**Kick-off: robotic lawn mower for private gardens**

Our dealers want a robotic lawn mower for owners who would rather not mow. It works alone in all weathers, near children, pets and garden furniture. We plan 20,000 a year. It is a mid-priced product: cost matters, but not ahead of safety or reliability.

**What it must do**
- Keep a lawn of 1,200 m² cut, working up to 12 hours a day including charging. Practically every patch is to be reached within three days.
- 180 mm cutting width. The owner sets the height by hand, in clear steps, from 25 mm or lower to 50 mm or higher.
- Climb 20° on grass.
- Run on 20 V for two hours a charge, at a mean draw of 42 W.
- Notice an obstacle before it pushes with more than 25 N, and take a full-speed collision without a hard knock.
- Stop cutting when lifted or tipped, or when anyone presses a stop control on top. One broken wire must not defeat that control.
- Let the owner renew the cutting edges with an ordinary screwdriver.

**Limits**
- No more than 620 mm long, 400 mm wide and 260 mm high.
- No more than 9.5 kg, carried in one hand.
- IP45; hosed down, and left in the sun for years.
- IEC 60335-2-107 applies.

**What it must fit**
- Our boundary wire, laid round the lawn.
- Our dock, which gives 21 V and 3 A. Its tongue is 16 mm high, centred 117 mm above the lawn, with a sprung contact on each side, 50 mm across when pressed in.

**Who makes it**
We assemble and test in house. Our suppliers cover presswork, castings, machining, plastics, rubber, springs, wire and tube work, welding, painting, electronics, and catalogue motors and bearings.

# The design

**How fast, how steep, how long**

Coverage sets the speed. If charging takes about as long as mowing, twelve hours leave six for cutting. At 0.37 m/s a 180 mm cut sweeps 0.37 × 0.18 × 3,600 = 240 m²/h, or 1,440 m² a day: 1.2 times the lawn. A random path then misses about e^-3.6, 3%, after three days. At 0.25 m/s it would miss 9%, so I take 0.37 m/s.

I plan on 8.2 kg, a weight of 80 N, and size the drive for 24° to leave something for soft ground. The slope takes 80 × sin 24° = 33 N and rolling about 8 N. On wheels of 100 mm radius that is 2 N m each.

The machine must turn on the spot at the wire. A steered front axle needs another actuator and a turning circle. Two driven rear wheels and one caster steer by speed difference alone. Each wheel gets a bought 20 W brushless motor with a 169:1 planetary gearbox: 5,900 / 169 = 35 rpm. At 65% efficiency it gives 3.5 N m, and 7 N m at peak, within the gearbox's 8 N m. A 4 mm spring pin carries the torque into the hub. At peak it presses on the plastic with 7,000 / 17 = 410 N a side, over 7 × 4 mm, or nominally 15 MPa. In its straight-sided slot the pin first bears along a line, so the dent there has to be worked out. The hub's parallel bore, 27 mm long, takes the side loads.

The motors must also hold the parked mower, as between them there is too little room for two brakes. Shorted windings only slow a wheel that already turns. On 20° each wheel has to hold 80 × sin 20° × 0.1 / 2 = 1.4 N m, or 8 mN m at the motor if nothing rubs. So I ask for motors with at least 10 mN m of cogging torque.

Ten 18650 cells of 3 Ah, five in series, give 6 Ah. At a mean of 18 V that is 108 Wh, and 108 / 42 = 2.6 hours. Cells of 2.5 Ah would make a cheaper pack, but it would last 2.1 hours when new and 1.7 at 80% capacity, and fail.

**A cutter that meets stones**

A rigid steel bar of 180 × 40 × 2 mm weighs 113 g and carries about 14 J at 2,800 rpm, all of which a stone or a toe can receive. I use three razor blades of 35 × 18 × 0.6 mm, swinging on a plastic disc. Each weighs 2.4 g, carries about 0.5 J and folds back when it hits. A 50 W motor drives the disc directly with 50 / 293 = 0.17 N m. The blades pivot at 66 mm radius, and their corners sweep 180 mm.

The height could be set by raising the caster. But the disc lies 162 mm ahead of the drive axle and the caster's wheel 306 mm, so 40 mm at the disc needs 76 mm at the caster. That tilts everything 14°, and one edge of the disc cuts 43 mm higher than the other. So the motor and disc move together, straight up and down. A dial turns a helical ramp, and a pin on the motor's cup rests on it: nine positions, 36° and 5 mm apart, from 20 to 60 mm. The ramp is level at each click but the lowest, where the cup stands on stops of its own, so the cutter's weight can't turn the dial.

The cup slides on two 10 mm rods. Its weight, about 11 N, hangs 34 mm behind them, so each end of a 29 mm bushing length takes 11 × 34 / 29 = 13 N. Plain bushings would turn about half of any downward force into friction: 2 × 0.2 × 34 / 29 = 0.47. I can't spare that, because the bellows that seals the slide takes an estimated 7 to 8.5 N to close at the lowest click, and the cutter's weight and the light spring above it press with only about 12 N. Linear ball bushings it is, with soft 40 Shore A EPDM for the bellows.

Cup and bellows also pump air: π × 50² × 40 mm is about 0.3 L. The lid therefore has a 22 mm water-repellent mesh over a 14 mm hole, on a collar above the deck's run-off.

**Hitting things gently**

The mower brings 0.5 × 8.2 × 0.37² = 0.56 J to a wall, and more while its wheels still push. A fixed body that gives 2 mm would meet the wall with over 500 N. So the outer shell floats on four sprung posts and is itself the bumper. I estimate 9 N/mm for the four: the sensor trips at 2 mm and 18 N. From 6 mm on, foam buffers help. Over 10 mm, posts and buffers take about 0.45 + 0.55 = 1 J. The wheel arches leave no more travel than that. In reverse there are 6.9 mm, which take 0.21 + 0.55 = 0.76 J.

Magnets in the shell and Hall sensors in the chassis, at nose and tail, sense bump and lift, so no cable crosses to the shell. The stop button works the same way: its two magnets act on two Hall switches through the closed lid. Either channel, or a broken core, clears a latch that brakes all three motors.

**Carrying it by the tail**

The grip belongs to the shell, so the chassis hangs from the posts. A snap fit there would one day drop it. Each post ends in a ball, held in a two-part plunger that slides 4 mm in a socket; then the socket's floor takes the chassis along. 4.8 mm screws hold the socket to the shell. The 4 mm is also the lift signal.

**Making 20,000 a year**

The large covers carry bosses, tubes and wells inside. Thermoformed sheet would need these glued on, so they are injection moulded, with draft and even walls. Most of what the sun reaches is ASA. Tub and drive wheels are glass-filled polypropylene, stiff and indifferent to water. The lid is PC-ABS, and the motor cup glass-filled nylon with bored bushing seats. The lid's console and the wheels lie in the sun too, and need UV-stabilised grades. Acetal serves where things slide: cam and plungers. The blades are stamped and ground from 420 stainless, and the disc's hub is turned from aluminium.

The caster's swivel, leg and axle are one bent 7.94 mm steel rod. With 80 N up and 80 N back at the wheel, the lower bearing sees 80 × (16 + 64) = 6.4 N m: 130 MPa, against a yield of 235. The nut's preload and the notch at the crimped collar still have to be added, and the tightening torque set to suit.

A foam ring squeezed from 4 to 2.8 mm seals the lid, with its twelve screws outside it. Lip seals close the three driven shafts.

Rods, cutter and bellows go into the tub first, then the drives, caster, charging port and boards. The blade motor's leads rise in a loop with slack for the full travel. The lid comes as a finished console. At the dial's lowest click the pin lies in the ramp's gap, so the lid goes straight on and off. Hub, guard, disc and wheels follow, then the battery behind a screwed hatch. The shell drops on last, and four screws from below hold it.

**Against the memo**

- Coverage: 1.2 passes a day by calculation, which the time for turning and docking will lower; to be tested.
- Cut: 180 mm wide, 20 to 60 mm high; met.
- 20° slope: met in torque; grip on wet grass to be tested. There is no parking brake: the motors' cogging torque must hold it, 10 mN m against 8 by calculation. Catalogues seldom state that torque, so it is to be measured on the motors, and standing on 20°, also switched off, is to be tested before release.
- Two hours: 2.6 at 42 W from the nominal capacity; to be tested. It will shrink as the cells age. At 80% capacity that leaves barely two, to be tested with aged cells.
- Bump: 18 N and 1 J by estimate; to be tested, also at the corners.
- Lift and tip: to be tested for tipping and for a lift by the shell. Missed for a level lift by the wheels or chassis, which leaves the shell seated and gives no tilt. So before release it needs a sensor that stops the blades when the caster's wheel hangs free, and that bumps don't trip. A nut clamps the stem in its bearings, so it has to be worked out how far the stem may drop, how a sensor outside the sealed tub reads that, and how long a drop must last to count.
- Stop control: two channels, fail-safe in layout; to be tested.
- Cutting edges: three cross-recess screws, which fit an ordinary screwdriver. They are glued in, so the torque that frees them is to be tested, and spare blades need screws with fresh locking.
- Size: about 550 × 358 × 232 mm; met.
- Mass: 8.2 kg planned, against 9.5; the parts' masses are still to be summed. Carrying by the grip, where the mower hangs nose down and its chassis pulls the posts sideways, is to be tested.
- IP45, sun and IEC 60335-2-107: to be tested.
- Dock: contact faces 50 mm apart at 117 mm height; met in size, contact force to be tested. Its 21 V suits five cells of 4.2 V, and 3 A refill 6 Ah in 2 hours plus the taper, which is to be measured.
- Boundary wire: pick-up coils on a board in the nose; to be tested.
- Cost: not costed.

The bellows needs watching: a stiffer batch would hold the cutter off its lowest stop, so the force that closes it needs checking on receipt.

The model doesn't have the sensor for a hanging caster wheel yet.

design.py (build123d, millimetres) builds the pieces and their assembly, and ends with product, the parts list, where each made piece names the folder of its shop programs. Its other words: bodies: what moves as one, the first standing still; joins: how the copies of a body hold; joints: a tree, each at 0 in the pose drawn; after: joints that move first; holds_by: the pair that keeps a setting, or hand, or load; stops: copies that meet at the end of a range; loops: pins that close a linkage; couples: gears, screws, belts and cables; followers: pushed along until they touch; rolls: how it runs on the floor; springs: their two ends; cables: drawn only; order: each copy with the way it comes from, and how far; show: about six seconds of the product at work; along: threaded on before the wire is fixed; flexes: a piece that bends as the hinge; slings: cloth or cord fast to two bodies; bends: pressed aside as the other moves; in_place: wound, tied or threaded where it sits; yearly: how many are made in a year; spec: the ratings, loads, sizes and flows of such a product; aside: pushed off its place meanwhile; drives: what moves each axis; unit: two parts of one bought reducer or screw. Part 1 of 4:

FILE: design.py
"""Robotic lawn mower, 20 V, 180 mm cut: a sealed chassis on two driven wheels and a caster, under a floating shell.
The nose points to -y, +x is the mower's left, and the origin lies on the lawn under the middle of the drive axle."""

import math
from functools import cache

from build123d import *


# ---- Axes
AXLE_Z = 100
WHEEL_X = 150  # mid-plane of a drive wheel
CUT_Y = -162  # blade disc and height dial
CUT_HEIGHT, CUT_LOW, CUT_HIGH, CUT_STEP = 35, 20, 60, 5  # blades over the lawn, as set and as far as the dial goes
CUT_FLOAT = 6  # the cutter yields so far above its highest setting
DIAL_STEP = 36  # degrees from click to click
CASTER_Y, CASTER_TRAIL, CASTER_R = -322, 16, 38
BUMP, BUMP_BACK = 10, 6.9  # the shell yields so far to an obstacle ahead, which is all that the wheel arches leave, and to one behind
LIFT = 4  # the shell rises so far at each post before it takes the chassis along
DRAFT, SHUT_OFF = 1, 4  # degrees: moulded walls, and edges along which the mould's halves shut on each other
CORNER_R, THIN_CORNER_R, ROOT_R = 1.5, 1.2, 0.8  # inside corners of mouldings: between 3 mm walls, between thinner ones, and at the roots of ribs and bosses

# ---- The skin: stations from the nose round the left side to the tail, as control points of its character lines
SKIN = [
    # foot x, y | band or arch crease | step or fender root | shoulder | top | blends at root and shoulder | crowns of fender and top
    (0, -389, 0, -387, 74, 0, -383, 84, 0, -376, 151, 0, -250, 198, 2, 14, 0, 7),
    (31, -388, 31, -386, 74, 30, -382, 84, 30, -376, 151, 30, -250, 198, 2, 14, 0, 7),
    (61, -383, 60, -381, 75, 59, -377, 85, 57, -371, 151, 57, -250, 199, 2, 14, 0, 6),
    (87, -374, 86, -372, 76, 85, -368, 86, 80, -364, 150, 73, -250, 202, 2, 13, 0, 4),
    (121, -354, 120, -352, 76, 117, -349, 86, 110, -344, 151, 81, -245, 204, 2, 12, 0, 1),
    (149, -320, 147, -319, 76, 144, -316, 86, 138, -313, 154, 85, -235, 205, 2, 12, 0, 1),
    (166, -279, 164, -279, 76, 161, -278, 86, 153, -278, 157, 87, -223, 206, 2, 12, 0, 3),
    (175, -234, 173, -234, 75, 169, -234, 86, 159, -246, 160, 88, -209, 207, 2, 12, 0, 5),
    (177, -184, 175, -179, 77, 172, -186, 89, 161, -216, 163, 87, -191, 208, 3, 12, 0, 7),
    (178, -158, 174, -156, 98, 169, -165, 108, 157, -185, 166, 84, -168, 209, 5, 12, 0, 8),
    (179, -136, 171, -136, 145, 156, -148, 152, 147, -158, 173, 76, -145, 211, 8, 12, 1, 8),
    (179, -107, 166, -107, 184, 142, -119, 187, 129, -124, 191, 67, -115, 213, 6, 6, 2, 6),
    (179, -66, 163, -67, 210, 133, -71, 208, 120, -72, 209, 62, -70, 216, 4, 4, 2, 2),
    (179, -10, 162, -10, 225, 130, -12, 218, 117, -12, 220, 60, -20, 218, 4, 4, 1, 0),
    (179, 43, 163, 38, 216, 125, 36, 220, 113, 34, 222, 56, 10, 219, 4, 4, 2, 1),
    (178, 88, 162, 82, 186, 111, 72, 216, 101, 65, 220, 50, 20, 220, 4, 4, 4, 1),
    (166, 134, 151, 121, 165, 84, 91, 212, 78, 81, 218, 40, 24, 220, 4, 4, 4, 3),
    (118, 156, 110, 142, 164, 50, 95, 211, 46, 84, 216, 25, 25, 220, 4, 4, 4, 3),
    (54, 161, 52, 148, 165, 25, 95, 211, 23, 85, 216, 12, 25, 220, 4, 4, 4, 3),
    (0, 161, 0, 148, 165, 0, 95, 211, 0, 85, 216, 0, 25, 220, 4, 4, 4, 3),
]
SKIN_FOOT_Z, CREASE_BLEND = 44, 1.5
HOOD_DIP, HOOD_RISE, HOOD_STATIONS = 4, 2, 10  # the hood's middle lies sunk between two ridges, and rises to the surround
HOOD_RIDGE = [(81, -284, 188.5), (75, -312, 177.5), (72, -328, 170.8), (69, -344, 163.6), (67, -354, 158.6), (66, -360, 154.6), (65, -365, 147.5)]  # its crest
SHELL_WALL, PANEL_WALL, PANEL_SEAT, SEAT_BACK, SEAM = 3, 2.9, 3.2, 6, 0.3  # depths under the skin

# Outlines are corners with their radii; those of symmetric pieces give the left half, from front to rear.
HEM = [(-420, 63, 0), (-330, 59, 400), (-230, 54, 400), (40, 54, 0), (40, 85, 0), (190, 85, 0), (190, 20, 0), (-420, 20, 0)]  # y, z
ARCH = [(-96, 45), (-109, 80), (-113, 108), (-110, 137), (-98, 164), (-74, 191), (-37, 210), (3, 215), (40, 207), (67, 190), (94, 170), (118, 159), (140, 157)]  # y, z
ARCH_X = 149
APRON_SIDE = [(90, 70, 0), (106, 96, 14), (109.5, 157, 0), (220, 158, 0), (220, 70, 0)]  # x, z: what is cut away beside the rear apron
APRON_CHEEK = [(150, 92, 0), (150, 166, 0), (117, 185, 0), (117, 156, 0), (146, 92, 0)]  # y, z
CHEEK_X = 103
NOSE_SLOT, NOSE_SLOT_Z = [(33, -21, 4), (41, 0, 8), (32, 20, 4)], 118  # x, z
GRIP_POCKET, GRIP_SILL_Z = [(68, 137, 8), (82, 150, 4), (82, 175, 0)], 112
FINGER_ROOM, FINGER_ROOM_Z = [(52, 130, 3), (52, 142, 0)], 130  # the pocket's wall ends here, and the fingers reach on under the shell
PLINTH, PLINTH_PROUD = [(0, 70, 0), (112, 70, 0), (112, 114, 0), (103, 114, 0), (94, 99, 5), (83, 99, 5), (73, 113, 5)], 3  # x, z: round the pocket's foot
GRIP_PLAN, GRIP_PROUD, GRIP_LIP_Z = [(0, 124, 600), (78, 121, 9), (88, 146, 9), (88, 170, 0)], 1.2, 157
PANEL_SIDE = [(-420, 131, 0), (-368, 131, 150), (-292, 139, 8), (-265, 116, 14), (-186, 123, 18), (-154, 163, 50), (-104, 190, 0), (120, 190, 0), (120, 260, 0), (-420, 260, 0)]  # y, z
PANEL_PLAN, PANEL_PLAN_Z = [(204, -420, 0), (204, -218, 0), (120, -110, 70), (117, 44, 50), (80, 85, 45)], 215
BROW_LOW, BROW_HIGH, BROW_Z = [(74, -410, 0), (74, -352, 8)], [(32, -410, 0), (32, -364, 8)], (122, 166)  # the black brow over the nose slot
BROW_AXIS, BROW_R, BROW_HALF, BROW_END_R = (-357.5, 141.5), 18.8, 54, 10.5  # y, z: its bulge is a barrel
TAIL_NOTCH = [(39, 72, 8), (62, 96, 0)]
TAIL_PAD = [(66, 190, 0), (66, 220.8, 0), (88, 218.6, 14), (106, 201, 0), (106, 190, 0)]  # y, z: it stands proud in the notch
VENTS = [  # y, z
    [(-279, 140, 1), (-259, 123, 5), (-241, 124, 1), (-249, 142, 1)],
    [(-244, 142, 1), (-237, 124, 1), (-216, 126, 1), (-218, 145, 1)],
    [(-213, 145, 1), (-211, 127, 1), (-190, 129, 7), (-175, 150, 1)],
]
DECK_Z, DECK_SLOPE = 220.5, 3.3  # the surround's top, over the axle; it falls toward the nose
SURROUND_FOOT = [(0, -308, 600), (74, -303, 6), (103, -226, 110), (104, -167, 25), (79, -114, 30), (77, 42, 30)]
SURROUND_TOP = [(0, -296, 600), (78, -291, 30), (100, -222, 100), (101, -167, 25), (77, -115, 30), (75, 40, 28)]
SURROUND_DEPTH, SURROUND_WALL = 32, 2.5
FUNNEL_TOP = [(68, -247, 24), (77, -205, 60), (78, -160, 20), (67, -122, 30), (65, 33, 22)]
FUNNEL_FOOT = [(52, -221, 16), (57, -195, 40), (57, -160, 20), (56, -122, 30), (54, 22, 18)]
FUNNEL_DEPTH, FUNNEL_HEM_Z, FUNNEL_HEM_SLOPE = 10, 197.8, 0.9  # the hem clears the console
FUNNEL_BACK_DROP = 1.5  # the back of the shallow slope lies lower than its face, which keeps the wall even
HATCHING, HATCH_PITCH = [(0, -287, 600), (75, -282, 26), (92, -226, 8), (79, -212, 2), (70, -251, 26)], 5
NAME_PLATE = [(46, -280, 2), (52, -263, 2)]
STRIP_HALF, STRIP_Z, STRIP_GAP, STRIP_PROUD, STRIP_GATE_W = 72, (185, 193), 0.09, 0.6, 3
SHELL_OPENING = [(72, -243, 22), (80, -205, 60), (81, -160, 20), (70, -122, 30), (68, 35, 24)]
PANEL_BOSSES = [(45, -345, 149), (120, -282, 155), (128, -205, 168), (100, -75, 197), (88, 45, 205)]  # x, y, z of the foot
SURROUND_BOSSES, BOSS_LEDGE_Z = [(62, -270, 183), (91, -190, 191), (25, 38, 203)], 216.8
GRIP_BOSSES = [(64, 127, 166), (80, 136.5, 154)]  # ahead of the fingers and beside them
MAGNETS_Y, MAGNET_Z, MAGNET_D, MAGNET_T = (-256, 90), 144, 10, 5  # over the sensors in the nose and the tail
BUFFERS, BUFFER_Z, BUFFER_D, BUFFER_HOLE, BUFFER_T, BUFFER_PEG_D, BUFFER_GIVE = [(31, -263), (31, 80)], 147, 26, 9.5, 8, 10, 4
STOP_TUBE_D, STOP_TUBE_AHEAD, STOP_TUBE_Z = BUFFER_D + BUMP + BUMP_BACK - 2 * BUFFER_GIVE, (BUMP - BUMP_BACK) / 2, BUFFER_Z - 1
PANEL_GATE_Z, SURROUND_GATE_Y = 116.9, -301.3  # flats on the covers' edges, which keep the gates' vestiges clear of their neighbours
SPRUE_AT, SPRUE_HOLE = (87, -152), 6  # under the surround, where the shell's sprue is drilled out

# ---- Thread-forming screws: pilot, boss and clearance diameters
SMALL_PILOT, SMALL_BOSS, SMALL_CLEAR = 2.3, 6.4, 3.2
LARGE_PILOT, LARGE_BOSS, LARGE_CLEAR = 3.1, 8, 4.3
SOCKET_PILOT, SOCKET_BOSS, SOCKET_CLEAR = 4, 9.6, 5.2  # the chassis hangs on these when the mower is carried
WELL_FLOOR = 2.5
SEAT_R = 10.96  # moulded seat of a 22 mm bearing, which a shoulder locates

# ---- Shell posts
POSTS = [(92, -292), (98, 105)]
POST_BALL_Z, POST_BALL_TOP_Z, POST_BALL_D, POST_NECK_D = 155, 160, 14, 7.5
PLUNGER_D, PLUNGER_H, PLUNGER_PEG_AT, PLUNGER_PEG_D = 20, 12, (7.7, 4.2), 1.8
PLUNGER_FLAT_X, PLUNGER_MOUTH_R = 9.3, POST_NECK_D / 2 + 2.2  # the gate's vestige stands on the flat, clear of the socket
PLUNGER_TOP_Z, SOCKET_FLOOR_Z = POST_BALL_Z + PLUNGER_H / 2, POST_BALL_Z - PLUNGER_H / 2 - LIFT
SOCKET_WALL, SOCKET_HOLE, SOCKET_EAR_Z, SOCKET_EAR_T, SOCKET_SCREWS = 2.5, 15, 149, 3, 19

# ---- Drive wheels, along their axle from the mid-plane outward
WHEEL_R, TREAD_R, WHEEL_HALF = 100, 89, 22
LUGS, LUG_ROOT, LUG_TIP, TREAD_WALL = 24, 4.6, 2.6, 3.1
COVER_R, COVER_WALL, COVER_BEAD = 85, 2.3, 0.5
COVER_SEAT_R, COVER_GATE_X = COVER_R + COVER_BEAD + 0.15, COVER_R + 0.1  # the gate's vestige stands on a flat of the bead
WEB_Z, WEB = 2, 3
HUB_Z, HUB_D, WHEEL_RIBS, CATCHES, CATCH_W = -22, 17, 12, 6, 14
SPOKES, SPOKE_TURN = 5, (-8, 36)
POCKET_R, POCKET_DEPTH, WINDOW_DEPTH, POCKET_DRAFT = 75, 5.5, 9.5, 33
POCKET = [(75, 2), (23, 12), (23, 53), (75, 70)]  # radius, angle from a spoke
WINDOW = [(65, 8.5), (28, 20), (28, 45), (40, 53), (66, 24)]
SHAFT_D, HUB_BORE, CROSS_PIN_D, CROSS_PIN_L, CROSS_PIN_X = 10, 10.05, 4, 24, 131
AXLE_D = SHAFT_D - 0.03  # the gearbox's shaft slides into its bearing and is set with retaining compound, so that no press loads the gears
WHEEL_WASHER = (15, 5.3, 1.2)

# ---- Console
CONSOLE_Z = 192
DIAL_D, DIAL_Z, DIAL_H, DIAL_WALL, DIAL_RIBS, DIAL_CAP_D, DIAL_CAP_T = 67, 193.5, 20.5, 2.2, 40, 47, 1
BUTTON_FOOT = [(38, -39, 3), (35, 13, 5)]
BUTTON_TOP = [(19, -38, 3), (25, 12, 7)]
BUTTON_Z, BUTTON_WAIST_Z, BUTTON_TOP_Z, BUTTON_TILT, BUTTON_WALL = 188, 205, 231.5, -3, 2.2
BUTTON_RIBS, BUTTON_RIB_PITCH, BUTTON_RIB_DEPTH = 12, 5.6, 3
BUTTON_PIVOT_Y, BUTTON_PIVOT_Z, BUTTON_AXLE_D, BUTTON_ARM_X, BUTTON_TAIL_Y = 20, 189.8, 4, 26, 32
BUTTON_SPRING_Y, BUTTON_SPRING_Z, BUTTON_MAGNET_X = -25, 202, 17
BUTTON_MAGNET_Z = BUTTON_Z + 0.4  # south pole down: 14 mT at the Hall switches at rest, 40 mT pressed
BUTTON_WELL, BUTTON_WELL_Z = [(40.5, -41.5, 4), (40.5, 60, 0)], 183.5
RETAINER, RETAINER_T, RETAINER_SCREWS = [(48, 15, 3), (48, 43, 6)], 2.5, [(38, 27)]
ELECTRODES, ELECTRODE_D, ELECTRODE_L, ELECTRODE_HEAD = [(4.5, 21)], 3, 20, (5.4, 1.5)
KEYPAD, KEYPAD_T = [(40, -110, 6), (40, -58, 6)], 0.15
DISPLAY_WINDOW, KEYS, KEY_HOLE = [(27, -104, 1), (27, -83, 1)], [(9, -70), (27, -70)], 16
KEY_SWITCH_H, KEY_GAP = 13, 0.1  # the film takes 1.2 N to close the gap and work a switch of 1.6 N
PANE_LAP, PANE_T = 2.5, 1
DIAL_PAD, DIAL_PAD_T = [(44, -206, 18), (44, -118, 18)], 0.8
SCALE_R, SCALE_Z = (34.5, 41.5), 194.2  # the ring round the dial
COLLAR_Z, COLLAR_D, STEM_D = (181, 197.5), 21.5, 14.45  # the dial's bearing in the lid
SPIGOT_FLATS, SPIGOT_CUT, SPIGOT_TOP_Z = 9, 4.3, 207
CAM_GATE_X, CAM_GATE_D, CAM_GATE_ROOM = -3.1, 2.4, 0.6  # on the spigot's end; its vestige stands in a pocket of the dial
DETENT_R, DETENT_FLOOR_Z, DETENT_BALL_Z, DETENT_TRACK_Z = 26, 183.5, 195.33, 196.5
DIAL_STOP_R, DIAL_STOP_D = 18, 6.4

# ---- Chassis: its tail stands behind the wheels
TUB = [(72, -272, 22), (100, -238, 22), (100, 44, 12), (74, 66, 12), (74, 112, 16)]
SUMP = [(100, -42, 8), *TUB[2:]]
FORE_DECK = [(40, -338, 10), (108, -305, 14), (108, -262, 8), (80, -250, 0)]
POST_BRACKET, POST_BRACKET_Z = [(66, 91, 3), (112, 91, 6), (112, 119, 6), (66, 119, 3)], 78
FLOOR_Z, SUMP_Z, RIM_Z, TUB_WALL, TUB_DRAFT = 100, 50, 135.2, 3.3, 0.7
LID_Z, LID_WALL, LID_LIP_Z = 138, 3, 131.5
LID_SCREWS = [(40, -280), (108, -222), (108, -140), (108, -55), (92, 61), (45, 120)]
HUMP = [(77, -224, 26), (77, 46, 14)]
SEAL_GROOVE, SEAL_H = (-3.9, 0.6), 4  # the rim squeezes the foam to 2.8
WELL_R, WELL_WALL, WELL_TOP_Z = 47, 3, 107  # the cutter's well
MOTOR_FACE_X, CAP_SCREWS, CAP_SPIGOT_D = 110, 23.5, 46
BATTERY, BATTERY_Z, BATTERY_H = [(49, 32, 8), (49, 74, 8)], 45, 78  # ten upright cells under their protection board
BAY_PLAY, BAY_TOP_Z, BAY_KEY_X, BAY_KEY_DEPTH = 0.3, 126, -9.3, 3.3  # the key runs between two cells
HATCH, HATCH_Z, HATCH_T, HATCH_SCREWS = [(64, 10, 8), (64, 96, 8)], 48, 2.5, [(0, 18), (50, 18), (50, 88), (0, 88)]
HATCH_FLOOR_Z, HATCH_RIBS, HATCH_RIB_PITCH, HATCH_RIB_Z = 42.5, 7, 13, 36
GASKET_T, GASKET_WIDTH, PAD, PAD_T = 3, (2.5, 9), [(35, 48, 3), (35, 64, 3)], 4.5
PLUG_AT, PLUG_NOSE_H = (28, 40), 8  # XT60: the pack's plug stands on its top, and the socket in the bay's roof
PLUG_NOSE, PLUG_BODY, PLUG_EARS, PLUG_SCREW_X = (13.6, 6), (16, 8), (34, 8), 12.5
PLUG_EAR_Z, PLUG_EAR_T, PLUG_BODY_H = 139.5, 2.5, 16
GROMMET_X, GROMMET_Z, GROMMET_HOLE, GROMMET_PITCH = 21, 112, 8, 3
COMB_X, COMB_Z = 80, 112
BREATHER_Y, BREATHER_D, BREATHER_HOLE, BREATHER_Z = 63, 22, 14, 143  # it passes the air that the cutter displaces, and stands above the deck's run-off
BOARD_T = 1.6
MAIN_BOARD, MAIN_BOARD_Z, MAIN_BOARD_SCREWS = [(78, -107, 3), (78, -25, 3)], 112, [(72, -101), (72, -50), (0, -62)]
NOSE_BOARD, NOSE_BOARD_Z, NOSE_BOARD_SCREWS = [(68, -263, 3), (68, -237, 3)], 122, [(40, -250)]
TAIL_BOARD, TAIL_BOARD_Z, TAIL_BOARD_SCREWS = [(30, 80, 3), (30, 100, 3)], 127, [(24, 92)]
KEY_BOARD, KEY_BOARD_SCREWS = [(42, -107, 3), (42, -16, 3)], [(35, -100), (35, -51)]
KEY_BOARD_Z = CONSOLE_Z - KEY_GAP - KEY_SWITCH_H - BOARD_T
MAIN_PLUGS = {"battery": (0, -31), "left phases": (30, -31), "left Hall": (52, -31), "right phases": (-30, -31), "right Hall": (-52, -31),
              "blade phases": (71, -80), "blade Hall": (72, -63), "charger": (50, -101), "keys": (-4, -102), "nose": (-72, -76)}
NOSE_PLUG, KEY_PLUG, RAIN_PLUG, TAIL_PLUGS = (-20, -242), (-12, -50), (0, -24), ((-11, 90), (16, -38))  # the tail's leads end on the key board

# ---- Wheel drive, along its axle from the gearbox's face outward
GEAR_D, GEAR_L, GEAR_PCD, GEAR_RATIO = 42, 48, 35, 169
WHEEL_MOTOR_L, MOTOR_SHAFT_D, MOTOR_THREAD = 45, 5, 20  # the gearbox screws onto the motor's M20 x 1 spigot
CAP_FLANGE, CAP_T, CAP_NOSE_D, CAP_NOSE_L = 58, 3.5, 28, 16
SHAFT_L, MOTOR_END_X = WHEEL_X + WEB_Z + WEB - MOTOR_FACE_X, MOTOR_FACE_X - GEAR_L - WHEEL_MOTOR_L

# ---- Cutter, heights over the blades
CUT_D, BLADE_R, BLADES = 180, 66, 3
BLADE_L, BLADE_W, BLADE_T, BLADE_HOLE, BLADE_BEVEL = 35, 18, 0.6, 6, 15  # the standard 35 x 18 mower blade
BLADE_TIP = CUT_D / 2 - BLADE_R - 0.5
BLADE_SCREW_HEAD, BLADE_SCREW_SHOULDER, BLADE_SCREW_L = (9, 2.6), (5.7, 1), 7.5
DISC_R, DISC_Z, DISC_T, DISC_CENTRE_Z, DISC_BOSS_H = 75, 0.9, 2.5, 4, 8
INSERT_D, INSERT_LEAD = 5.7, 1.5  # the insert's knurl melts into the boss and is drawn at the hole's size
HUB_FLANGE_D, HUB_FLANGE_Z, HUB_BOSS_D, HUB_TOP_Z, HUB_PILOT_D, HUB_PCD, HUB_SET_Z = 34, (6.5, 12), 18, 21, 12, 25, 16.5
SPINDLE_D, SPINDLE_FLAT, SPINDLE_END_Z, SPINDLE_THREAD, M4_CLEAR = 8, 3.5, 7, 10, 4.5
GUARD, GUARD_Z, GUARD_T, GUARD_RIM_Z, GUARD_FRONT_Y = [(97, -140, 0), (97, 106, 90)], 22.5, 3, -8, -96
GUARD_SKIRT_Y, GUARD_SCREW_R = -64, 35
CUP_Z, CUP_FLANGE_Z, CUP_TOP_Z, CUP_FLOOR, CUP_R, CUP_WALL = 25.5, 112, 121, 3, 45.3, 2.5
BLADE_MOTOR_D, BLADE_MOTOR_L, BLADE_MOTOR_PCD, SPINDLE_SEAL_D = 52, 48, 38, 16
ROD_X, ROD_Y, ROD_D, ROD_Z, ROD_L, ROD_SLOT = 60, -34, 10, 99, 90, 0.5  # the rods stand in line with the lift pin
BUSHING_D, BUSHING_L, BUSHING_Z, SLEEVE_Z, SLEEVE_D = 19, 29, 88, 86.5, 24  # linear ball bushing LM10UU
BUSHING_SEAT_D = BUSHING_D - 0.06
ROD_SEAT_Z, ROD_SOCKET_Z = CUT_LOW + SLEEVE_Z, CUT_HIGH + CUT_FLOAT + BUSHING_Z + BUSHING_L  # the cutter's stops in tub and lid
BELLOWS_R, BELLOWS_FOLDS, BELLOWS_WALL, BELLOWS_BEND, BELLOWS_CUFF = (47.9, 53.4), 6, 1, 1.2, 6.5
BELLOWS_CUFF_R = (WELL_R + WELL_WALL + 0.3, CUP_R + 1.1)  # the middle of the wall, on the well and on the cup
TIE_W, TIE_T, TIE_HEAD = 3.6, 1.1, 0.8
LIFT_PIN_Z, LIFT_PIN_D, LIFT_PIN_R, LIFT_PIN_L = 116.5, 4, 32, 20
CAM_R, CAM_WALL, RAMP_R, RAMP_T, CAM_ROOF_Z = 27.5, 2.5, 36.5, 3, 177
RAMP_EASE, RAMP_OVERRUN, RAMP_SHORT = 0.25, 14, 5  # it levels out over this share of a step, runs on past the top click and ends short of the lowest
LEAD_ANGLE, LEAD_Z, LEAD_R = 45, 36, 40.8  # the blade motor's leads leave it below the cam's reach, and rise along the cup's wall
BLADE_LEADS, LEAD_PINCH = {"blade phases": (4, -2.9), "blade Hall": (3, 2.4)}, 0.8  # diameter, place across; each slot's foot is so much narrower
DIAL_RANGE = [(CUT_LOW - CUT_HEIGHT) // CUT_STEP * DIAL_STEP, (CUT_HIGH - CUT_HEIGHT) // CUT_STEP * DIAL_STEP]

# ---- Caster
CASTER_HALF, CASTER_HUB_HALF, CASTER_WALL = 18, 11, 2.5
STEM_ROD_D, STEM_BEND_R, STEM_TOP_Z, STEM_KNEE_Z, STEM_LEG_X, STEM_END_X, STEM_THREAD = 7.938, 10, 135, 86, 27, -24, 12.5
CASTER_BEARING_Z, CASTER_COLLAR_D, CASTER_COLLAR_L, COLLAR_BORE = (102, 117), 12.4, 5, 7.9

# ---- Charging port, behind the nose slot
PORT, PORT_Y, PORT_WALL, PORT_FLARE = [(30, 101, 3), (39, 116, 5), (30, 134, 3)], (-364, -339.5), 2.2, 8  # x, z
PORT_SCREWS, PORT_EAR_Z, PORT_EAR_T = [(28, -327)], 112, 3.6
CONTACT_X, CONTACT_Z, CONTACT_W, CONTACT_T, CONTACT_R = 9, 117, 10, 0.5, 1
CONTACT_FOOT, CONTACT_LEG, CONTACT_LIP, CONTACT_FLARE, CONTACT_SCREW = 15, 10, 8, 25, 4.5

# ---- Springs: wire, outside, active coils, free and fitted length
FLOAT_SPRING = (1.6, 26.6, 13, 85, CAM_ROOF_Z - CUT_HEIGHT - CUP_Z - CUP_FLOOR - BLADE_MOTOR_L)
FLOAT_SEAT_R = FLOAT_SPRING[1] / 2 - FLOAT_SPRING[0] - 0.1
DETENT_SPRING = (0.6, 4.8, 6, 13, 10.1)
BUTTON_SPRING = (0.7, 8, 6, 24, BUTTON_SPRING_Z - BUTTON_WELL_Z)

# ---- Shell posts: a spring is screwed onto a foot and a stud
# The four posts give 9 N/mm: a bump trips at 2 mm and 18 N, and meets the buffers at 6 mm. Over the whole 10 mm, posts and buffers
# take 0.45 + 0.55 J; the chassis brings 0.43 J at 0.37 m/s, and its wheels 0.2 J more until they are braked.
POST_WIRE, POST_COIL_R, POST_PITCH, POST_TURNS = 2.8, 7.1, 4.2, 7
POST_PEG_L, POST_THREAD_DEPTH, POST_COLLAR_D, POST_KEY = 9, 0.9, 14.4, 4
BOOT_R, BOOT_FOLDS, BOOT_WALL, BOOT_CUFF_D, BOOT_CUFF_L = 13, 5, 1.2, 21, 3
FOOT_FLATS, FOOT_Z, FOOT_FLOOR, FOOT_CORE_D = 9, 92, 3, 5.6  # its hexagon stands in a pocket of the tub
POST_SEAT_Z = FLOOR_Z + BOOT_CUFF_L
STUD_Z = POST_SEAT_Z + POST_TURNS * POST_PITCH + POST_WIRE
POST_PIVOT_Z = (POST_SEAT_Z + STUD_Z) / 2  # a post bends along its spring's free coils; it is taken to lean about their middle
POST_LEAN = [round(math.degrees(math.asin(travel / (POST_BALL_Z - POST_PIVOT_Z)))) for travel in (-BUMP_BACK, BUMP)]

# ======== Drafted outlines and the skin

SIDE, FRONT = Plane.YZ, Plane.XZ  # sketches in y, z and in x, z
DECK = Plane(origin=(0, 0, DECK_Z)).rotated((DECK_SLOPE, 0, 0))


def lean(height, angle=DRAFT):
    return height * math.tan(math.radians(angle))


def polar(radius, angle):
    return radius * math.cos(math.radians(angle)), radius * math.sin(math.radians(angle))


def both(points):
    """The left half of an outline, or the left ones of some places, and their mirror image."""
    return [*points, *((-p[0], *p[1:]) for p in reversed(points) if p[0])]


def oblong(x0, y0, x1, y1, radius=0):
    return [(x0, y0, radius), (x1, y0, radius), (x1, y1, radius), (x0, y1, radius)]


def centred(length, width, radius):
    return oblong(-length / 2, -width / 2, length / 2, width / 2, radius)


def hexagon(flats, radius=0):
    return [(*polar(flats / math.sqrt(3), 60 * k), radius) for k in range(6)]


def bends(corners, grow):
    """Corners (x, y, radius), anticlockwise and moved outward by grow, each as its point, its radius and the ways in and out."""
    if sum(a[0] * b[1] - a[1] * b[0] for a, b in zip(corners, corners[1:] + corners[:1])) < 0:
        corners = corners[::-1]
    for before, here, after in zip(corners[-1:] + corners[:-1], corners, corners[1:] + corners[:1]):
        point = Vector(here[:2])
        come, go = (point - Vector(before[:2])).normalized(), (Vector(after[:2]) - point).normalized()
        out = Vector(come.Y + go.Y, -come.X - go.X) / (1 + come.dot(go))
        yield point + out * grow, here[2] and max(here[2] + grow * math.copysign(1, come.cross(go).Z), 0.3), come, go


def outline(corners, grow=0):
    """A closed wire through corners (x, y, radius), moved outward by grow."""
    turns = []
    for point, radius, come, go in bends(corners, grow):
        run = radius * math.tan(abs(math.atan2(come.cross(go).Z, come.dot(go))) / 2)
        turns.append((point - come * run, come, point + go * run))
    edges = []
    for (start, way, end), following in zip(turns, turns[1:] + turns[:1]):
        if (end - start).length > 1e-6:
            edges.append(Edge.make_tangent_arc(start, way, end))
        edges.append(Edge.make_line(end, following[0]))
    return Wire(edges)


def tiers(*levels, on=Plane.XY):
    """A solid with straight flanks through levels (corners, height, grow)."""
    return Solid.make_loft([on * outline(corners, grow).moved(Pos(0, 0, z)) for corners, z, grow in levels], ruled=True)


def block(corners, z0, z1, grow=0, draft=DRAFT, on=Plane.XY):
    """An outline drawn from z0 to z1, narrowing on the way by its draft."""
    return tiers((corners, z0, grow), (corners, z1, grow - lean(abs(z1 - z0), draft)), on=on)


def peg(x, y, d, z0, z1, draft=0.5, on=Plane.XY):
    """A round boss or core pin, d across at z0 and narrowing toward z1."""
    at = Plane(origin=on.from_local_coords((x, y, z0)), x_dir=on.x_dir, z_dir=on.z_dir * math.copysign(1, z1 - z0))
    length = abs(z1 - z0)
    return Solid.make_cone(d / 2, d / 2 - lean(length, draft), length, at) if draft else Solid.make_cylinder(d / 2, length, at)


def turned(profile, x=0, y=0):
    """A solid of revolution about the vertical through x, y, from its profile (radius, z)."""
    return Solid.revolve(Face(Wire.make_polygon([(r, 0, z) for r, z in profile])), 360, Axis.Z).moved(Pos(x, y))


def pair(solid):
    return [solid, solid.mirror(Plane.YZ)]


def whole(body):
    """The symmetric solid whose left half is that of the body."""
    faces = [face for face in body.split(Plane.YZ).faces() if face.center().X > 0.001]
    return Solid(Shell([*faces, *(face.mirror(Plane.YZ) for face in faces)])).fix().clean()


def level(edges, *heights):
    """Those that lie level at one of these heights."""
    return ShapeList(edge for edge in edges if any(all(abs((edge @ t).Z - z) < 0.02 for t in (0, 0.5, 1)) for z in heights))


def beyond(edges, radius):
    """Those that lie farther than this from the z axis."""
    return ShapeList(edge for edge in edges if math.hypot((edge @ 0.5).X, (edge @ 0.5).Y) > radius)


def inside_corners(body, *heights, way=1):
    """The edges at which two faces meet in a notch, or (way -1) will once the body is cut away; with heights, only those that lie level at one of them."""
    sides = {}
    for face in body.faces():
        for edge in level(face.edges(), *heights) if heights else face.edges():
            sides.setdefault(edge, []).append((edge, face.normal_at(edge @ 0.5)))
    return ShapeList(edge for (edge, one), *others in sides.values() for _, other in others if way * one.cross(other).dot(edge % 0.5) < -0.5)


def footed(body, z, side=1, radius=ROOT_R):
    """A rib, boss or wall that stands on the level z (side 1) or hangs from it (-1), with the fillet at its root."""
    plate = block(centred(400, 800, 0), z, z - side, 0, 0)
    joined = body + plate
    return joined.fillet(radius, inside_corners(joined, z)) - plate


@cache
def skin_net():
    """The stations, refined twice, each as seven corners from the foot to the top and its two blends."""
    rows, flip = SKIN, lambda row: [-v if k in (0, 2, 5, 8, 11) else v for k, v in enumerate(row)]
    for _ in range(2):
        wide = [flip(rows[1]), *rows, flip(rows[-2])]
        rows = [row for a, b, c in zip(wide, wide[1:], wide[2:])
                for row in ([(p + 6 * q + r) / 8 for p, q, r in zip(a, b, c)], [(q + r) / 2 for q, r in zip(b, c)])][:-1]
    net = []
    for k, row in enumerate(rows):
        crease, root, shoulder, top = (Vector(row[i:i + 3]) for i in (2, 5, 8, 11))
        dip, rise = (HOOD_DIP, HOOD_RISE) if k < HOOD_STATIONS else (0, 0)
        corners = [Vector(*row[:2], SKIN_FOOT_Z), crease, (crease + root) / 2 + (0, 0, row[16]), root,
                   shoulder, (shoulder + top) / 2 + (0, 0, row[17] - dip), top + (0, 0, rise)]
        net.append((corners, row[14], row[15]))
    return net


@cache
def skin(depth):
    """The left half of the solid that lies so far under the outer skin."""
    net, mirrored = skin_net(), lambda p: Vector(-p.X, p.Y, p.Z)
    wide = [[mirrored(p) for p in net[1][0]], *(corners for corners, _, _ in net), [mirrored(p) for p in net[-2][0]]]
    profiles = []
    for before, (corners, root_blend, shoulder_blend), after in zip(wide, net, wide[2:]):
        sunk = []
        for j, point in enumerate(corners):
            legs = [b - a for a, b in zip(corners, corners[1:])][max(j - 1, 0):j + 1]
            first, last = ((after[j] - before[j]).cross(leg).normalized() for leg in (legs[0], legs[-1]))
            sunk.append(point - (first + last) * (depth / (1 + first.dot(last))))
        foot, crease, fender, root, shoulder, crown, top = sunk
        toward = lambda a, b, run: a + (b - a).normalized() * min(run, 0.45 * (b - a).length)
        curve = lambda a, b, c: [a, (a + b * 2 + c) / 4, c]
        foot = Vector(foot.X, foot.Y, SKIN_FOOT_Z - depth)
        ends = [toward(crease, foot, CREASE_BLEND), toward(crease, fender, CREASE_BLEND), toward(root, fender, root_blend),
                toward(root, shoulder, root_blend), toward(shoulder, root, shoulder_blend), toward(shoulder, crown, shoulder_blend)]
        cap = Vector(top.X / 2, top.Y / 2 - 50, DECK_Z - depth)
        profiles.append([[foot, ends[0]], curve(ends[0], crease, ends[1]), curve(ends[1], fender, ends[2]), curve(ends[2], root, ends[3]),
                         [ends[3], ends[4]], curve(ends[4], shoulder, ends[5]), curve(ends[5], crown, top), [top, cap]])

    def line(strip, k):
        p = [profile[strip][k] for profile in profiles]
        close = lambda a, b: [Vector(0, (2 * a.Y + b.Y) / 3, (2 * a.Z + b.Z) / 3), Vector(b.X / 3, (2 * a.Y + b.Y) / 3, (2 * a.Z + b.Z) / 3)]
        last = len(p) - 1
        return Edge.make_bspline([*close(p[0], p[1]), *p[1:-1], *close(p[-1], p[-2])[::-1]], [0] * 3 + list(range(last + 1)) + [last] * 3, 3)

    faces = [Shell.make_loft([Wire([line(strip, k)]) for k in range(len(points))]).face() for strip, points in enumerate(profiles[0])]
    caps = [Face(Wire([edge, Edge.make_line(edge @ 1, edge @ 0)])) for edge in (line(0, 0), line(7, 1))]
    middle = Face(Wire([edge for face in faces + caps for edge in face.edges() if abs((edge @ 0.5).X) < 0.001]))
    return Solid(Shell([*faces, *caps, middle])).fix()


# ======== Shell, top panel, surround, front strip and rear grip
# Each is its visible face less the hollow behind it; the large ones are built on the left, and mirrored.

def panel_field(grow):
    """The room within the top panel's edge."""
    with BuildPart() as field:
        add(block(PANEL_SIDE, -220, 220, grow, 0, SIDE))
        add(tiers(*((both(PANEL_PLAN), z, grow + lean(z - PANEL_PLAN_Z, 2)) for z in (100, 250))), mode=Mode.INTERSECT)
        add(tiers((both(BROW_LOW), BROW_Z[0], -grow), (both(BROW_HIGH), BROW_Z[1], -grow)), mode=Mode.SUBTRACT)
        add(block(both(TAIL_NOTCH), 195, 240, 1 - grow, 2), mode=Mode.SUBTRACT)
    return field.part


def grip_field(grow):
    return block(both(GRIP_PLAN), 200, GRIP_LIP_Z - grow, grow + 1, 2)


def surround_body(grow):
    top = lambda back: both([(x, y + back * (y < NAME_PLATE[0][1]), r) for x, y, r in SURROUND_TOP])
    return tiers((both(SURROUND_FOOT), -SURROUND_DEPTH + grow, grow), (top(0), -5 + grow / 2, grow),
                 (top(1.5), -1.6 + grow * 0.8, grow - 0.8), (top(4), grow, grow - 3), on=DECK)


def funnel(grow, below=0, drop=0):
    hem = Plane(origin=(0, 0, FUNNEL_HEM_Z - below)).rotated((FUNNEL_HEM_SLOPE, 0, 0))
    rings = [DECK * outline(both(corners), grow).moved(Pos(0, 0, z - drop)) for corners, z in ((FUNNEL_FOOT, -FUNNEL_DEPTH), (FUNNEL_TOP, 0.5))]
    return Solid.make_loft([hem * outline(both(FUNNEL_FOOT), grow - 1.4), *rings], ruled=True)


def screw_boss(x, y, z, boss=SMALL_BOSS, pilot=SMALL_PILOT):
    """A boss that hangs from a cover down to z, with its pilot hole."""
    return peg(x, y, boss, z, z + 30, -0.5) - peg(x, y, pilot + 0.12, z - 1, z + 31, 0.55)


def brow(grow):
    with BuildPart() as bulge:
        with BuildSketch(Plane.XY.offset(BROW_AXIS[1])):
            with BuildLine():
                ends = [(side * BROW_HALF, BROW_AXIS[0] + BROW_END_R + grow) for side in (-1, 1)]
                ThreePointArc(ends[0], (0, BROW_AXIS[0] + BROW_R + grow), ends[1])
                Polyline(ends[0], (-BROW_HALF, BROW_AXIS[0]), (BROW_HALF, BROW_AXIS[0]), ends[1])
            make_face()
        revolve(axis=Axis((0, *BROW_AXIS), (1, 0, 0)))
    return bulge.part


def tail_pad(grow):
    return block(TAIL_PAD, -80, 80, grow, 0, SIDE) & block(both([*TAIL_NOTCH[:1], (*TAIL_NOTCH[1][:2], 8), (TAIL_NOTCH[1][0], 110, 0)]), 200, 224, 4.5 + grow, 20)


def plinth(grow):
    return block(both(PLINTH), -140, -164, 1.5 + grow, 10, FRONT) & skin(-PLINTH_PROUD - grow * 1.1)


SKIN_BOSSES = both(PANEL_BOSSES + SURROUND_BOSSES)
WELLS = [*((*at, SMALL_BOSS, SMALL_CLEAR) for at in PANEL_BOSSES + SURROUND_BOSSES), *((*at, LARGE_BOSS, LARGE_CLEAR) for at in GRIP_BOSSES)]
SOCKET_BOSSES = [(x + side * SOCKET_SCREWS, y) for x, y in both(POSTS) for side in (-1, 1)]


def finger_room():
    return block(both(FINGER_ROOM), FINGER_ROOM_Z, 200, 0, -SHUT_OFF)


@cache
def shell_face():
    with BuildPart() as face:
        add(skin(0))
        add([brow(0), tail_pad(0), plinth(0)])
        # Seats of the top panel and the rear grip
        add([panel_field(SEAM) - skin(PANEL_SEAT), grip_field(SEAM) - skin(PANEL_SEAT)], mode=Mode.SUBTRACT)
        # Opening for the console, the hand pocket at the tail, and wells for the covers' bosses
        pocket = block(both(GRIP_POCKET), 200, GRIP_SILL_Z, 1.5) + finger_room()
        wells = [peg(x, y, boss + 0.5, z, z + 30, -1) + peg(x, y, hole, z + 1, z - WELL_FLOOR - 1, 0) for x, y, z, boss, hole in WELLS]
        add([block(both(SHELL_OPENING), 240, 180, 0.6), pocket, *wells], mode=Mode.SUBTRACT)
    return face.part


def hanging_tube(x, y, outside, inside, z):
    """From the shell's roof down to z, where it has these diameters."""
    return peg(x, y, outside, z, DECK_Z, -0.5) - peg(x, y, inside, z - 1, DECK_Z + 1, 0.55)


@cache
def shell_hollow():
    with BuildPart() as hollow:
        add(skin(SHELL_WALL))
        add([brow(-SHELL_WALL), tail_pad(-SHELL_WALL), plinth(-SHELL_WALL)])
        add([panel_field(SEAM + SHELL_WALL) - skin(SEAT_BACK), grip_field(SEAM + SHELL_WALL) - skin(SEAT_BACK)], mode=Mode.SUBTRACT)
        # Walls of the hand pocket and the wells, and the apron's cheeks; the surround's rear wells break into the opening, and lean more
        add(block(both(GRIP_POCKET), 200, GRIP_SILL_Z - SHELL_WALL, 1.5 + SHELL_WALL), mode=Mode.SUBTRACT)
        cheek = block(APRON_CHEEK, CHEEK_X - 2, CHEEK_X + 4, 0, 0, SIDE) & block(oblong(CHEEK_X, 100, CHEEK_X + 2, 170), 90, 200, 0, -0.5)
        wells = [peg(x, y, boss + 4.7, z - WELL_FLOOR, z + 30, -SHUT_OFF if (x, y, z) == SURROUND_BOSSES[-1] else -DRAFT) for x, y, z, boss, _ in WELLS]
        add([cheek, *wells], mode=Mode.SUBTRACT)
        # All that lies under the hem and beside the apron
        add([block(HEM, -10, 230, 0, 0, SIDE), block(APRON_SIDE, -200, -100, 0, 0, FRONT), block(oblong(60, 30, 220, 100.5), 60, 150, 0, 0)])
        # The post sockets' pilots, which rest on the plungers, and their bosses; the tubes round the buffers, and the pegs of the two magnets
        seats = [hanging_tube(x, y, PLUNGER_D + 0.3, PLUNGER_D - 4, PLUNGER_TOP_Z) for x, y in POSTS]
        bosses = [hanging_tube(x, y, SOCKET_BOSS, SOCKET_PILOT + 0.1, SOCKET_EAR_Z + SOCKET_EAR_T) for x, y in SOCKET_BOSSES if x > 0]
        stops = [hanging_tube(x, y - STOP_TUBE_AHEAD, STOP_TUBE_D + 3.6, STOP_TUBE_D, STOP_TUBE_Z) for x, y in BUFFERS]
        pegs = [hanging_tube(0, y, MAGNET_D + 3.2, MAGNET_D - 1, MAGNET_Z) - peg(0, y, MAGNET_D + 0.1, MAGNET_Z - 1, MAGNET_Z + MAGNET_T, 0) for y in MAGNETS_Y]
        add([*seats, *bosses, *stops, *pegs], mode=Mode.SUBTRACT)
        # Roots of the wells, pilots and bosses, and of the front buffer's tube
        fillet([edge for edge in hollow.edges().filter_by(GeomType.BSPLINE) if edge.is_closed and edge.length > math.pi * SMALL_BOSS], THIN_CORNER_R)
        on_tube = lambda point: point.Z > POST_BALL_Z and math.dist((point.X, point.Y), BUFFERS[0]) < STOP_TUBE_D / 2 + 4
        fillet([edge for edge in inside_corners(hollow, way=-1) if on_tube(edge @ 0.5)], ROOT_R)
    return hollow.part


def wheel_arch():
    with BuildPart() as arch:
        for x, grow in ((ARCH_X, 0), (ARCH_X + 90, 0.016)):
            with BuildSketch(SIDE.offset(x)):
                with BuildLine():
                    edge = Spline([(y * (1 + grow), AXLE_Z + (z - AXLE_Z) * (1 + grow)) for y, z in ARCH])
                    Polyline(edge @ 1, ((edge @ 1).X, (edge @ 0).Y), edge @ 0)
                make_face()
        loft()
    return arch.part


def nose_slot():
    return tiers((both(NOSE_SLOT), 368, -1.5), (both(NOSE_SLOT), 384, 0.5), (both(NOSE_SLOT), 440, 2), on=FRONT.shift_origin((0, 0, NOSE_SLOT_Z)))


def make_shell():
    with BuildPart() as left:
        add(shell_face())
        add(shell_hollow(), mode=Mode.SUBTRACT)
        add([nose_slot(), wheel_arch()], mode=Mode.SUBTRACT)
    with BuildPart() as shell:
        add(whole(left.part))
        add(peg(*SPRUE_AT, SPRUE_HOLE, 190, DECK_Z, 0), mode=Mode.SUBTRACT)
    return shell.part


@cache
def panel_stock():
    """What the top panel keeps of the skin."""
    with BuildPart() as stock:
        add(panel_field(0).split(Plane.XY.offset(PANEL_GATE_Z)))
        add(skin(PANEL_WALL) - [screw_boss(*at) for at in PANEL_BOSSES], mode=Mode.SUBTRACT)
        add(surround_body(SEAM) + block(both(SURROUND_TOP), -6, 20, SEAM - 0.1, 0, DECK), mode=Mode.SUBTRACT)
    return stock.part


def vents():
    return [block(vent, 175, 145, 1.2, 4, SIDE) for vent in VENTS]


@cache
def panel_face():
    """The left half of the skin with the hood's ridge."""
    ridge = Solid.make_loft([Wire.make_polygon([(x, y, z), (x - 10, y, z - 4), (x + 10, y, z - 7)]) for x, y, z in HOOD_RIDGE])
    return skin(0) + ridge


def make_top_panel():
    with BuildPart() as left:
        add(panel_face())
        add(panel_stock(), mode=Mode.INTERSECT)
        add(vents(), mode=Mode.SUBTRACT)
    with BuildPart() as panel:
        add(whole(left.part))
    return panel.part


def surround_face():
    """The rear bosses stand out of the wall, and end under the top panel."""
    ledges = [peg(x, y, SMALL_BOSS + 2, z - 1, BOSS_LEDGE_Z, 0) for x, y, z in both(SURROUND_BOSSES[-1:])]
    body = surround_body(0).split(Plane(origin=(0, SURROUND_GATE_Y, 178), z_dir=(0, 1, -lean(1, SHUT_OFF))))
    return body + [block(both(NAME_PLATE), 0, 0.6, 0, 20, DECK), *ledges] - funnel(0, 2)


def hatching():
    """The grooves of the hatched field round the name plate."""
    with BuildPart() as grooves:
        with BuildSketch(DECK):
            with Locations([(k * HATCH_PITCH, -250) for k in range(-26, 27)]):
                Rectangle(1.1, 140, rotation=35)
            add(Face(outline(both(HATCHING))), mode=Mode.INTERSECT)
            add(Face(outline(both(NAME_PLATE), 1.5)), mode=Mode.SUBTRACT)
        extrude(amount=0.4, both=True)
    return grooves.part

@cache
def surround_hollow():
    back, knee = funnel(SURROUND_WALL, drop=FUNNEL_BACK_DROP), DECK.offset(-FUNNEL_DEPTH - FUNNEL_BACK_DROP)
    back = back.fillet(THIN_CORNER_R, [edge for edge in back.edges() if knee.contains(edge @ 0.5, 0.01)])
    with BuildPart() as hollow:
        add(skin(PANEL_SEAT - 0.1))
        add(back, mode=Mode.SUBTRACT)
        room = surround_body(-SURROUND_WALL) - back
        add(room.fillet(THIN_CORNER_R, [edge for edge in inside_corners(room, way=-1) if DECK.to_local_coords(edge @ 0.5).Z > -SURROUND_DEPTH]).split(Plane.YZ))
        add([screw_boss(*at) for at in SURROUND_BOSSES], mode=Mode.SUBTRACT)
    return hollow.part


def strip_window(grow=0):
    return block(oblong(-STRIP_HALF, STRIP_Z[0], STRIP_HALF, STRIP_Z[1], 1.5), 325, 278, grow + 0.8, 1.5, FRONT)


def strip_opening():
    """The window, with a relief in its sill for the vestige of the strip's gate."""
    return strip_window() + block(oblong(-STRIP_GATE_W / 2 - 1, STRIP_Z[0] - 0.6, STRIP_GATE_W / 2 + 1, STRIP_Z[0] + 1), 325, 297, 0.7, 1.5, FRONT)


def make_surround():
    with BuildPart() as left:
        add(surround_face().split(Plane.YZ))
        add(surround_hollow(), mode=Mode.SUBTRACT)
        add(strip_opening(), mode=Mode.SUBTRACT)
    with BuildPart() as surround:
        add(whole(left.part))
        add(hatching(), mode=Mode.SUBTRACT)
    return surround.part


def make_front_strip():
    with BuildPart() as strip:
        add(strip_window(-STRIP_GAP))
        add(surround_body(STRIP_PROUD), mode=Mode.INTERSECT)
        add(surround_body(-SURROUND_WALL), mode=Mode.SUBTRACT)
    return strip.part


@cache
def grip_stock():
    return grip_field(0) - (whole(skin(PANEL_WALL)) - [screw_boss(*at, LARGE_BOSS, LARGE_PILOT) for at in both(GRIP_BOSSES)])


def make_rear_grip():
    with BuildPart() as grip:
        add(whole(skin(-GRIP_PROUD)))
        add(grip_stock(), mode=Mode.INTERSECT)
    return grip.part


# ======== Drive wheel and cover, about z, the outside toward +z

def catch_windows(radius):
    """Through the web, under the lips that hold the cover's bead."""
    window = oblong(COVER_R - 3.5, -CATCH_W / 2 - 1, COVER_R + 2, CATCH_W / 2 + 1)
    one = block(window, 0, WEB_Z + WEB + 3.6, 0, SHUT_OFF) & peg(0, 0, 2 * radius, -1, WHEEL_HALF, 0)
    return [one.rotate(Axis.Z, 360 / CATCHES * (k + 0.3)) for k in range(CATCHES)]


def make_drive_wheel():
    seat, back = COVER_SEAT_R, WEB_Z + WEB
    with BuildPart() as wheel:
        # Tread band, web and hub, whose bore is parallel
        with BuildSketch(Plane.XZ):
            Polygon((HUB_BORE / 2, back), (seat, back), (seat + 0.2, WHEEL_HALF - 1.5), (seat + 0.6, WHEEL_HALF - 1), (TREAD_R - 0.4, WHEEL_HALF - 1),
                    (TREAD_R, 0.9), (TREAD_R + 1.6, 0.7), (TREAD_R + 1.6, -0.7), (TREAD_R, -0.9), (TREAD_R - 0.4, -WHEEL_HALF),
                    (TREAD_R - TREAD_WALL, -WHEEL_HALF), (seat, WEB_Z), (HUB_D / 2 + 0.3, WEB_Z), (HUB_D / 2, HUB_Z), (HUB_BORE / 2 + 0.5, HUB_Z),
                    (HUB_BORE / 2, HUB_Z + 0.5), align=None)
        revolve(axis=Axis.Z)
        fillet(inside_corners(wheel, back), THIN_CORNER_R)
        # Ribs on the inner side, between the lugs
        rib = tiers((oblong(HUB_D / 2 - 1, -1.3, TREAD_R - 2, 1.3), WEB_Z, 0), (oblong(HUB_D / 2 - 1, -1, TREAD_R - 2, 1), HUB_Z + 2, 0))
        with PolarLocations(0, WHEEL_RIBS, 90 / LUGS):
            add(rib)
        corners = inside_corners(wheel)
        fillet(corners - beyond(corners, TREAD_R - 1), ROOT_R)
        # Lips for the cover's bead
        lip = turned([(seat + 1, back + 3.6), (COVER_R - 0.15, back + 3.6), (COVER_R - 0.13, back + 4.4), (seat + 0.4, back + 10), (seat + 1, back + 10)])
        lip &= block(oblong(COVER_R - 2, -CATCH_W / 2, TREAD_R, CATCH_W / 2), back, WHEEL_HALF)
        add(catch_windows(seat), mode=Mode.SUBTRACT)
        with PolarLocations(0, CATCHES, 0.3 * 360 / CATCHES):
            add(lip)
        # Slot for the cross pin, on which the hub seats
        slot = oblong(-CROSS_PIN_L / 2 - 0.5, -CROSS_PIN_D / 2 - 0.1, CROSS_PIN_L / 2 + 0.5, CROSS_PIN_D / 2 + 0.1, 1)
        add(block(slot, HUB_Z, WEB_Z, 2.6, -0.5) - peg(0, 0, SHAFT_D + 3, HUB_Z - 1, WEB_Z + 1))
        add(block(slot, HUB_Z, WEB_Z, 0.05, 0.5) - peg(0, 0, HUB_D, CROSS_PIN_X + CROSS_PIN_D / 2 - WHEEL_X, WEB_Z + 1, -0.5), mode=Mode.SUBTRACT)
        # Two staggered rows of lugs
        lug = lambda tip: [(r, y, blend) for y, r, blend in both([(LUG_TIP / 2, tip, 0.9), (LUG_ROOT / 2, TREAD_R + 0.5, 2), (LUG_ROOT, TREAD_R - 1.6, 0)])]
        for end, turn in ((WHEEL_HALF - 1, 0), (-WHEEL_HALF, 180 / LUGS)):
            one = tiers((lug(WHEEL_R), 0, 0), (lug(WHEEL_R), end - math.copysign(1.5, end), -0.2), (lug(WHEEL_R - 1), end, -0.3))
            with PolarLocations(0, LUGS, turn):
                add(one)
    return wheel.part


def cover_recesses(grow):
    """The pocket between two spokes and the deeper window in it."""
    def pocket(depth):
        inset = lean(depth, POCKET_DRAFT) - grow
        wedge = [(*polar(r, a), max(2.5, inset + 1) if r < POCKET_R else 0) for r, a in POCKET]
        far = [(2 * p[0] - q[0], 2 * p[1] - q[1], 0) for p, q in ((wedge[0], wedge[1]), (wedge[3], wedge[2]))]
        return [far[0], *wedge[1:3], far[1]], WHEEL_HALF - depth, -inset

    def window(depth):
        inset = lean(depth - POCKET_DEPTH + 1, POCKET_DRAFT) + 0.6 - grow
        return [(*polar(r, a), max(3, inset + 1)) for r, a in WINDOW], WHEEL_HALF - depth, -inset

    rim = peg(0, 0, 2 * (POCKET_R + grow + lean(2, POCKET_DRAFT)), WHEEL_HALF + 2, 5, POCKET_DRAFT)
    return (tiers(pocket(-1), pocket(POCKET_DEPTH + grow)) & rim) + tiers(window(POCKET_DEPTH - 1), window(WINDOW_DEPTH + grow))


def make_wheel_cover():
    back = WEB_Z + WEB
    with BuildPart() as cover:
        with BuildSketch(Plane.XZ):
            Polygon((0, WHEEL_HALF), (POCKET_R + 2.5, WHEEL_HALF), (POCKET_R + 3, WHEEL_HALF - 0.6), (COVER_R - 1, WHEEL_HALF - 1.2),
                    (COVER_R - 0.4, WHEEL_HALF - 1.8), (COVER_R - 0.25, back + 3.4), (COVER_R + COVER_BEAD, back + 3.4),
                    (COVER_R + COVER_BEAD, back + 2.2), (COVER_R - 0.6, back), (0, back), align=None)
        revolve(axis=Axis.Z)
        split(bisect_by=SIDE.offset(COVER_GATE_X), keep=Keep.BOTTOM)
        room = peg(0, 0, 2 * (COVER_R - COVER_WALL), back, WHEEL_HALF - 1 - COVER_WALL, 1)
        add(room - [cover_recesses(COVER_WALL).rotate(Axis.Z, 360 / SPOKES * k) for k in range(SPOKES)], mode=Mode.SUBTRACT)
        recesses = cover_recesses(0)
        with PolarLocations(0, SPOKES):
            add(recesses, mode=Mode.SUBTRACT)
        # Inside corners: under the face, behind the pockets, and at the floors of pockets and windows
        for depth in (1 + COVER_WALL, POCKET_DEPTH + COVER_WALL, POCKET_DEPTH, WINDOW_DEPTH):
            fillet(inside_corners(cover, WHEEL_HALF - depth), THIN_CORNER_R)
    return cover.part


# ======== Chassis: tub, lid, seal and battery hatch

def motor_pad():
    """Ring and screw bosses of the left wheel drive, on the tub's side."""
    on = SIDE.shift_origin((0, 0, AXLE_Z))
    corners = [(a * CAP_SCREWS, b * CAP_SCREWS) for a in (-1, 1) for b in (-1, 1)]
    root = TUB[1][0] - 0.5
    stock = [on * footed(peg(*at, d, root, MOTOR_FACE_X), root, 1, CORNER_R) for at, d in (((0, 0), 54.6), *((at, LARGE_BOSS + 0.2) for at in corners))]
    holes = [peg(0, 0, CAP_SPIGOT_D + 0.55, MOTOR_FACE_X, 94, 0.5, on), peg(0, 0, 51.2, MOTOR_FACE_X, MOTOR_FACE_X - 1.6, 0, on),
             *(peg(*at, LARGE_PILOT, MOTOR_FACE_X, 99, 0, on) for at in corners)]
    return stock, holes


def grommet_hole():
    return peg(GROMMET_X, GROMMET_Z, GROMMET_HOLE, 266, 274, 0, FRONT)


def board_boss(x, y, z0, z1):
    """From the wall at z0 to the board at z1."""
    return peg(x, y, SMALL_BOSS, z1, z0, -0.5) - peg(x, y, SMALL_PILOT, z1, z1 + math.copysign(min(abs(z1 - z0), 20), z0 - z1), 0)


def rib(a, b, z0, z1, thickness=2.2):
    way = (Vector(b) - Vector(a)).normalized()
    across = Vector(-way.Y, way.X) * thickness / 2
    return block([(p.X, p.Y, 0) for p in (Vector(a) - across, Vector(b) - across, Vector(b) + across, Vector(a) + across)], z0, z1, 0, 0.5)


def rod_holes(play, bottom, mouth, chamfer):
    """The left rod locates the cutter. The right one stands in slots, which take up the scatter and the swelling between the ball bushings."""
    d, y = ROD_D + max(play, 0.06), CUT_Y + ROD_Y
    levels = ((bottom, 0), (mouth - math.copysign(chamfer, mouth - bottom), 0), (mouth, chamfer))
    hole = turned([(0, bottom), *(((ROD_D + play) / 2 + grow, z) for z, grow in levels), (0, mouth)], ROD_X, y)
    slot = tiers(*((centred(d + 2 * ROD_SLOT, d, d / 2 - 0.1), z, grow) for z, grow in levels))
    return [hole, slot.moved(Pos(-ROD_X, y))]
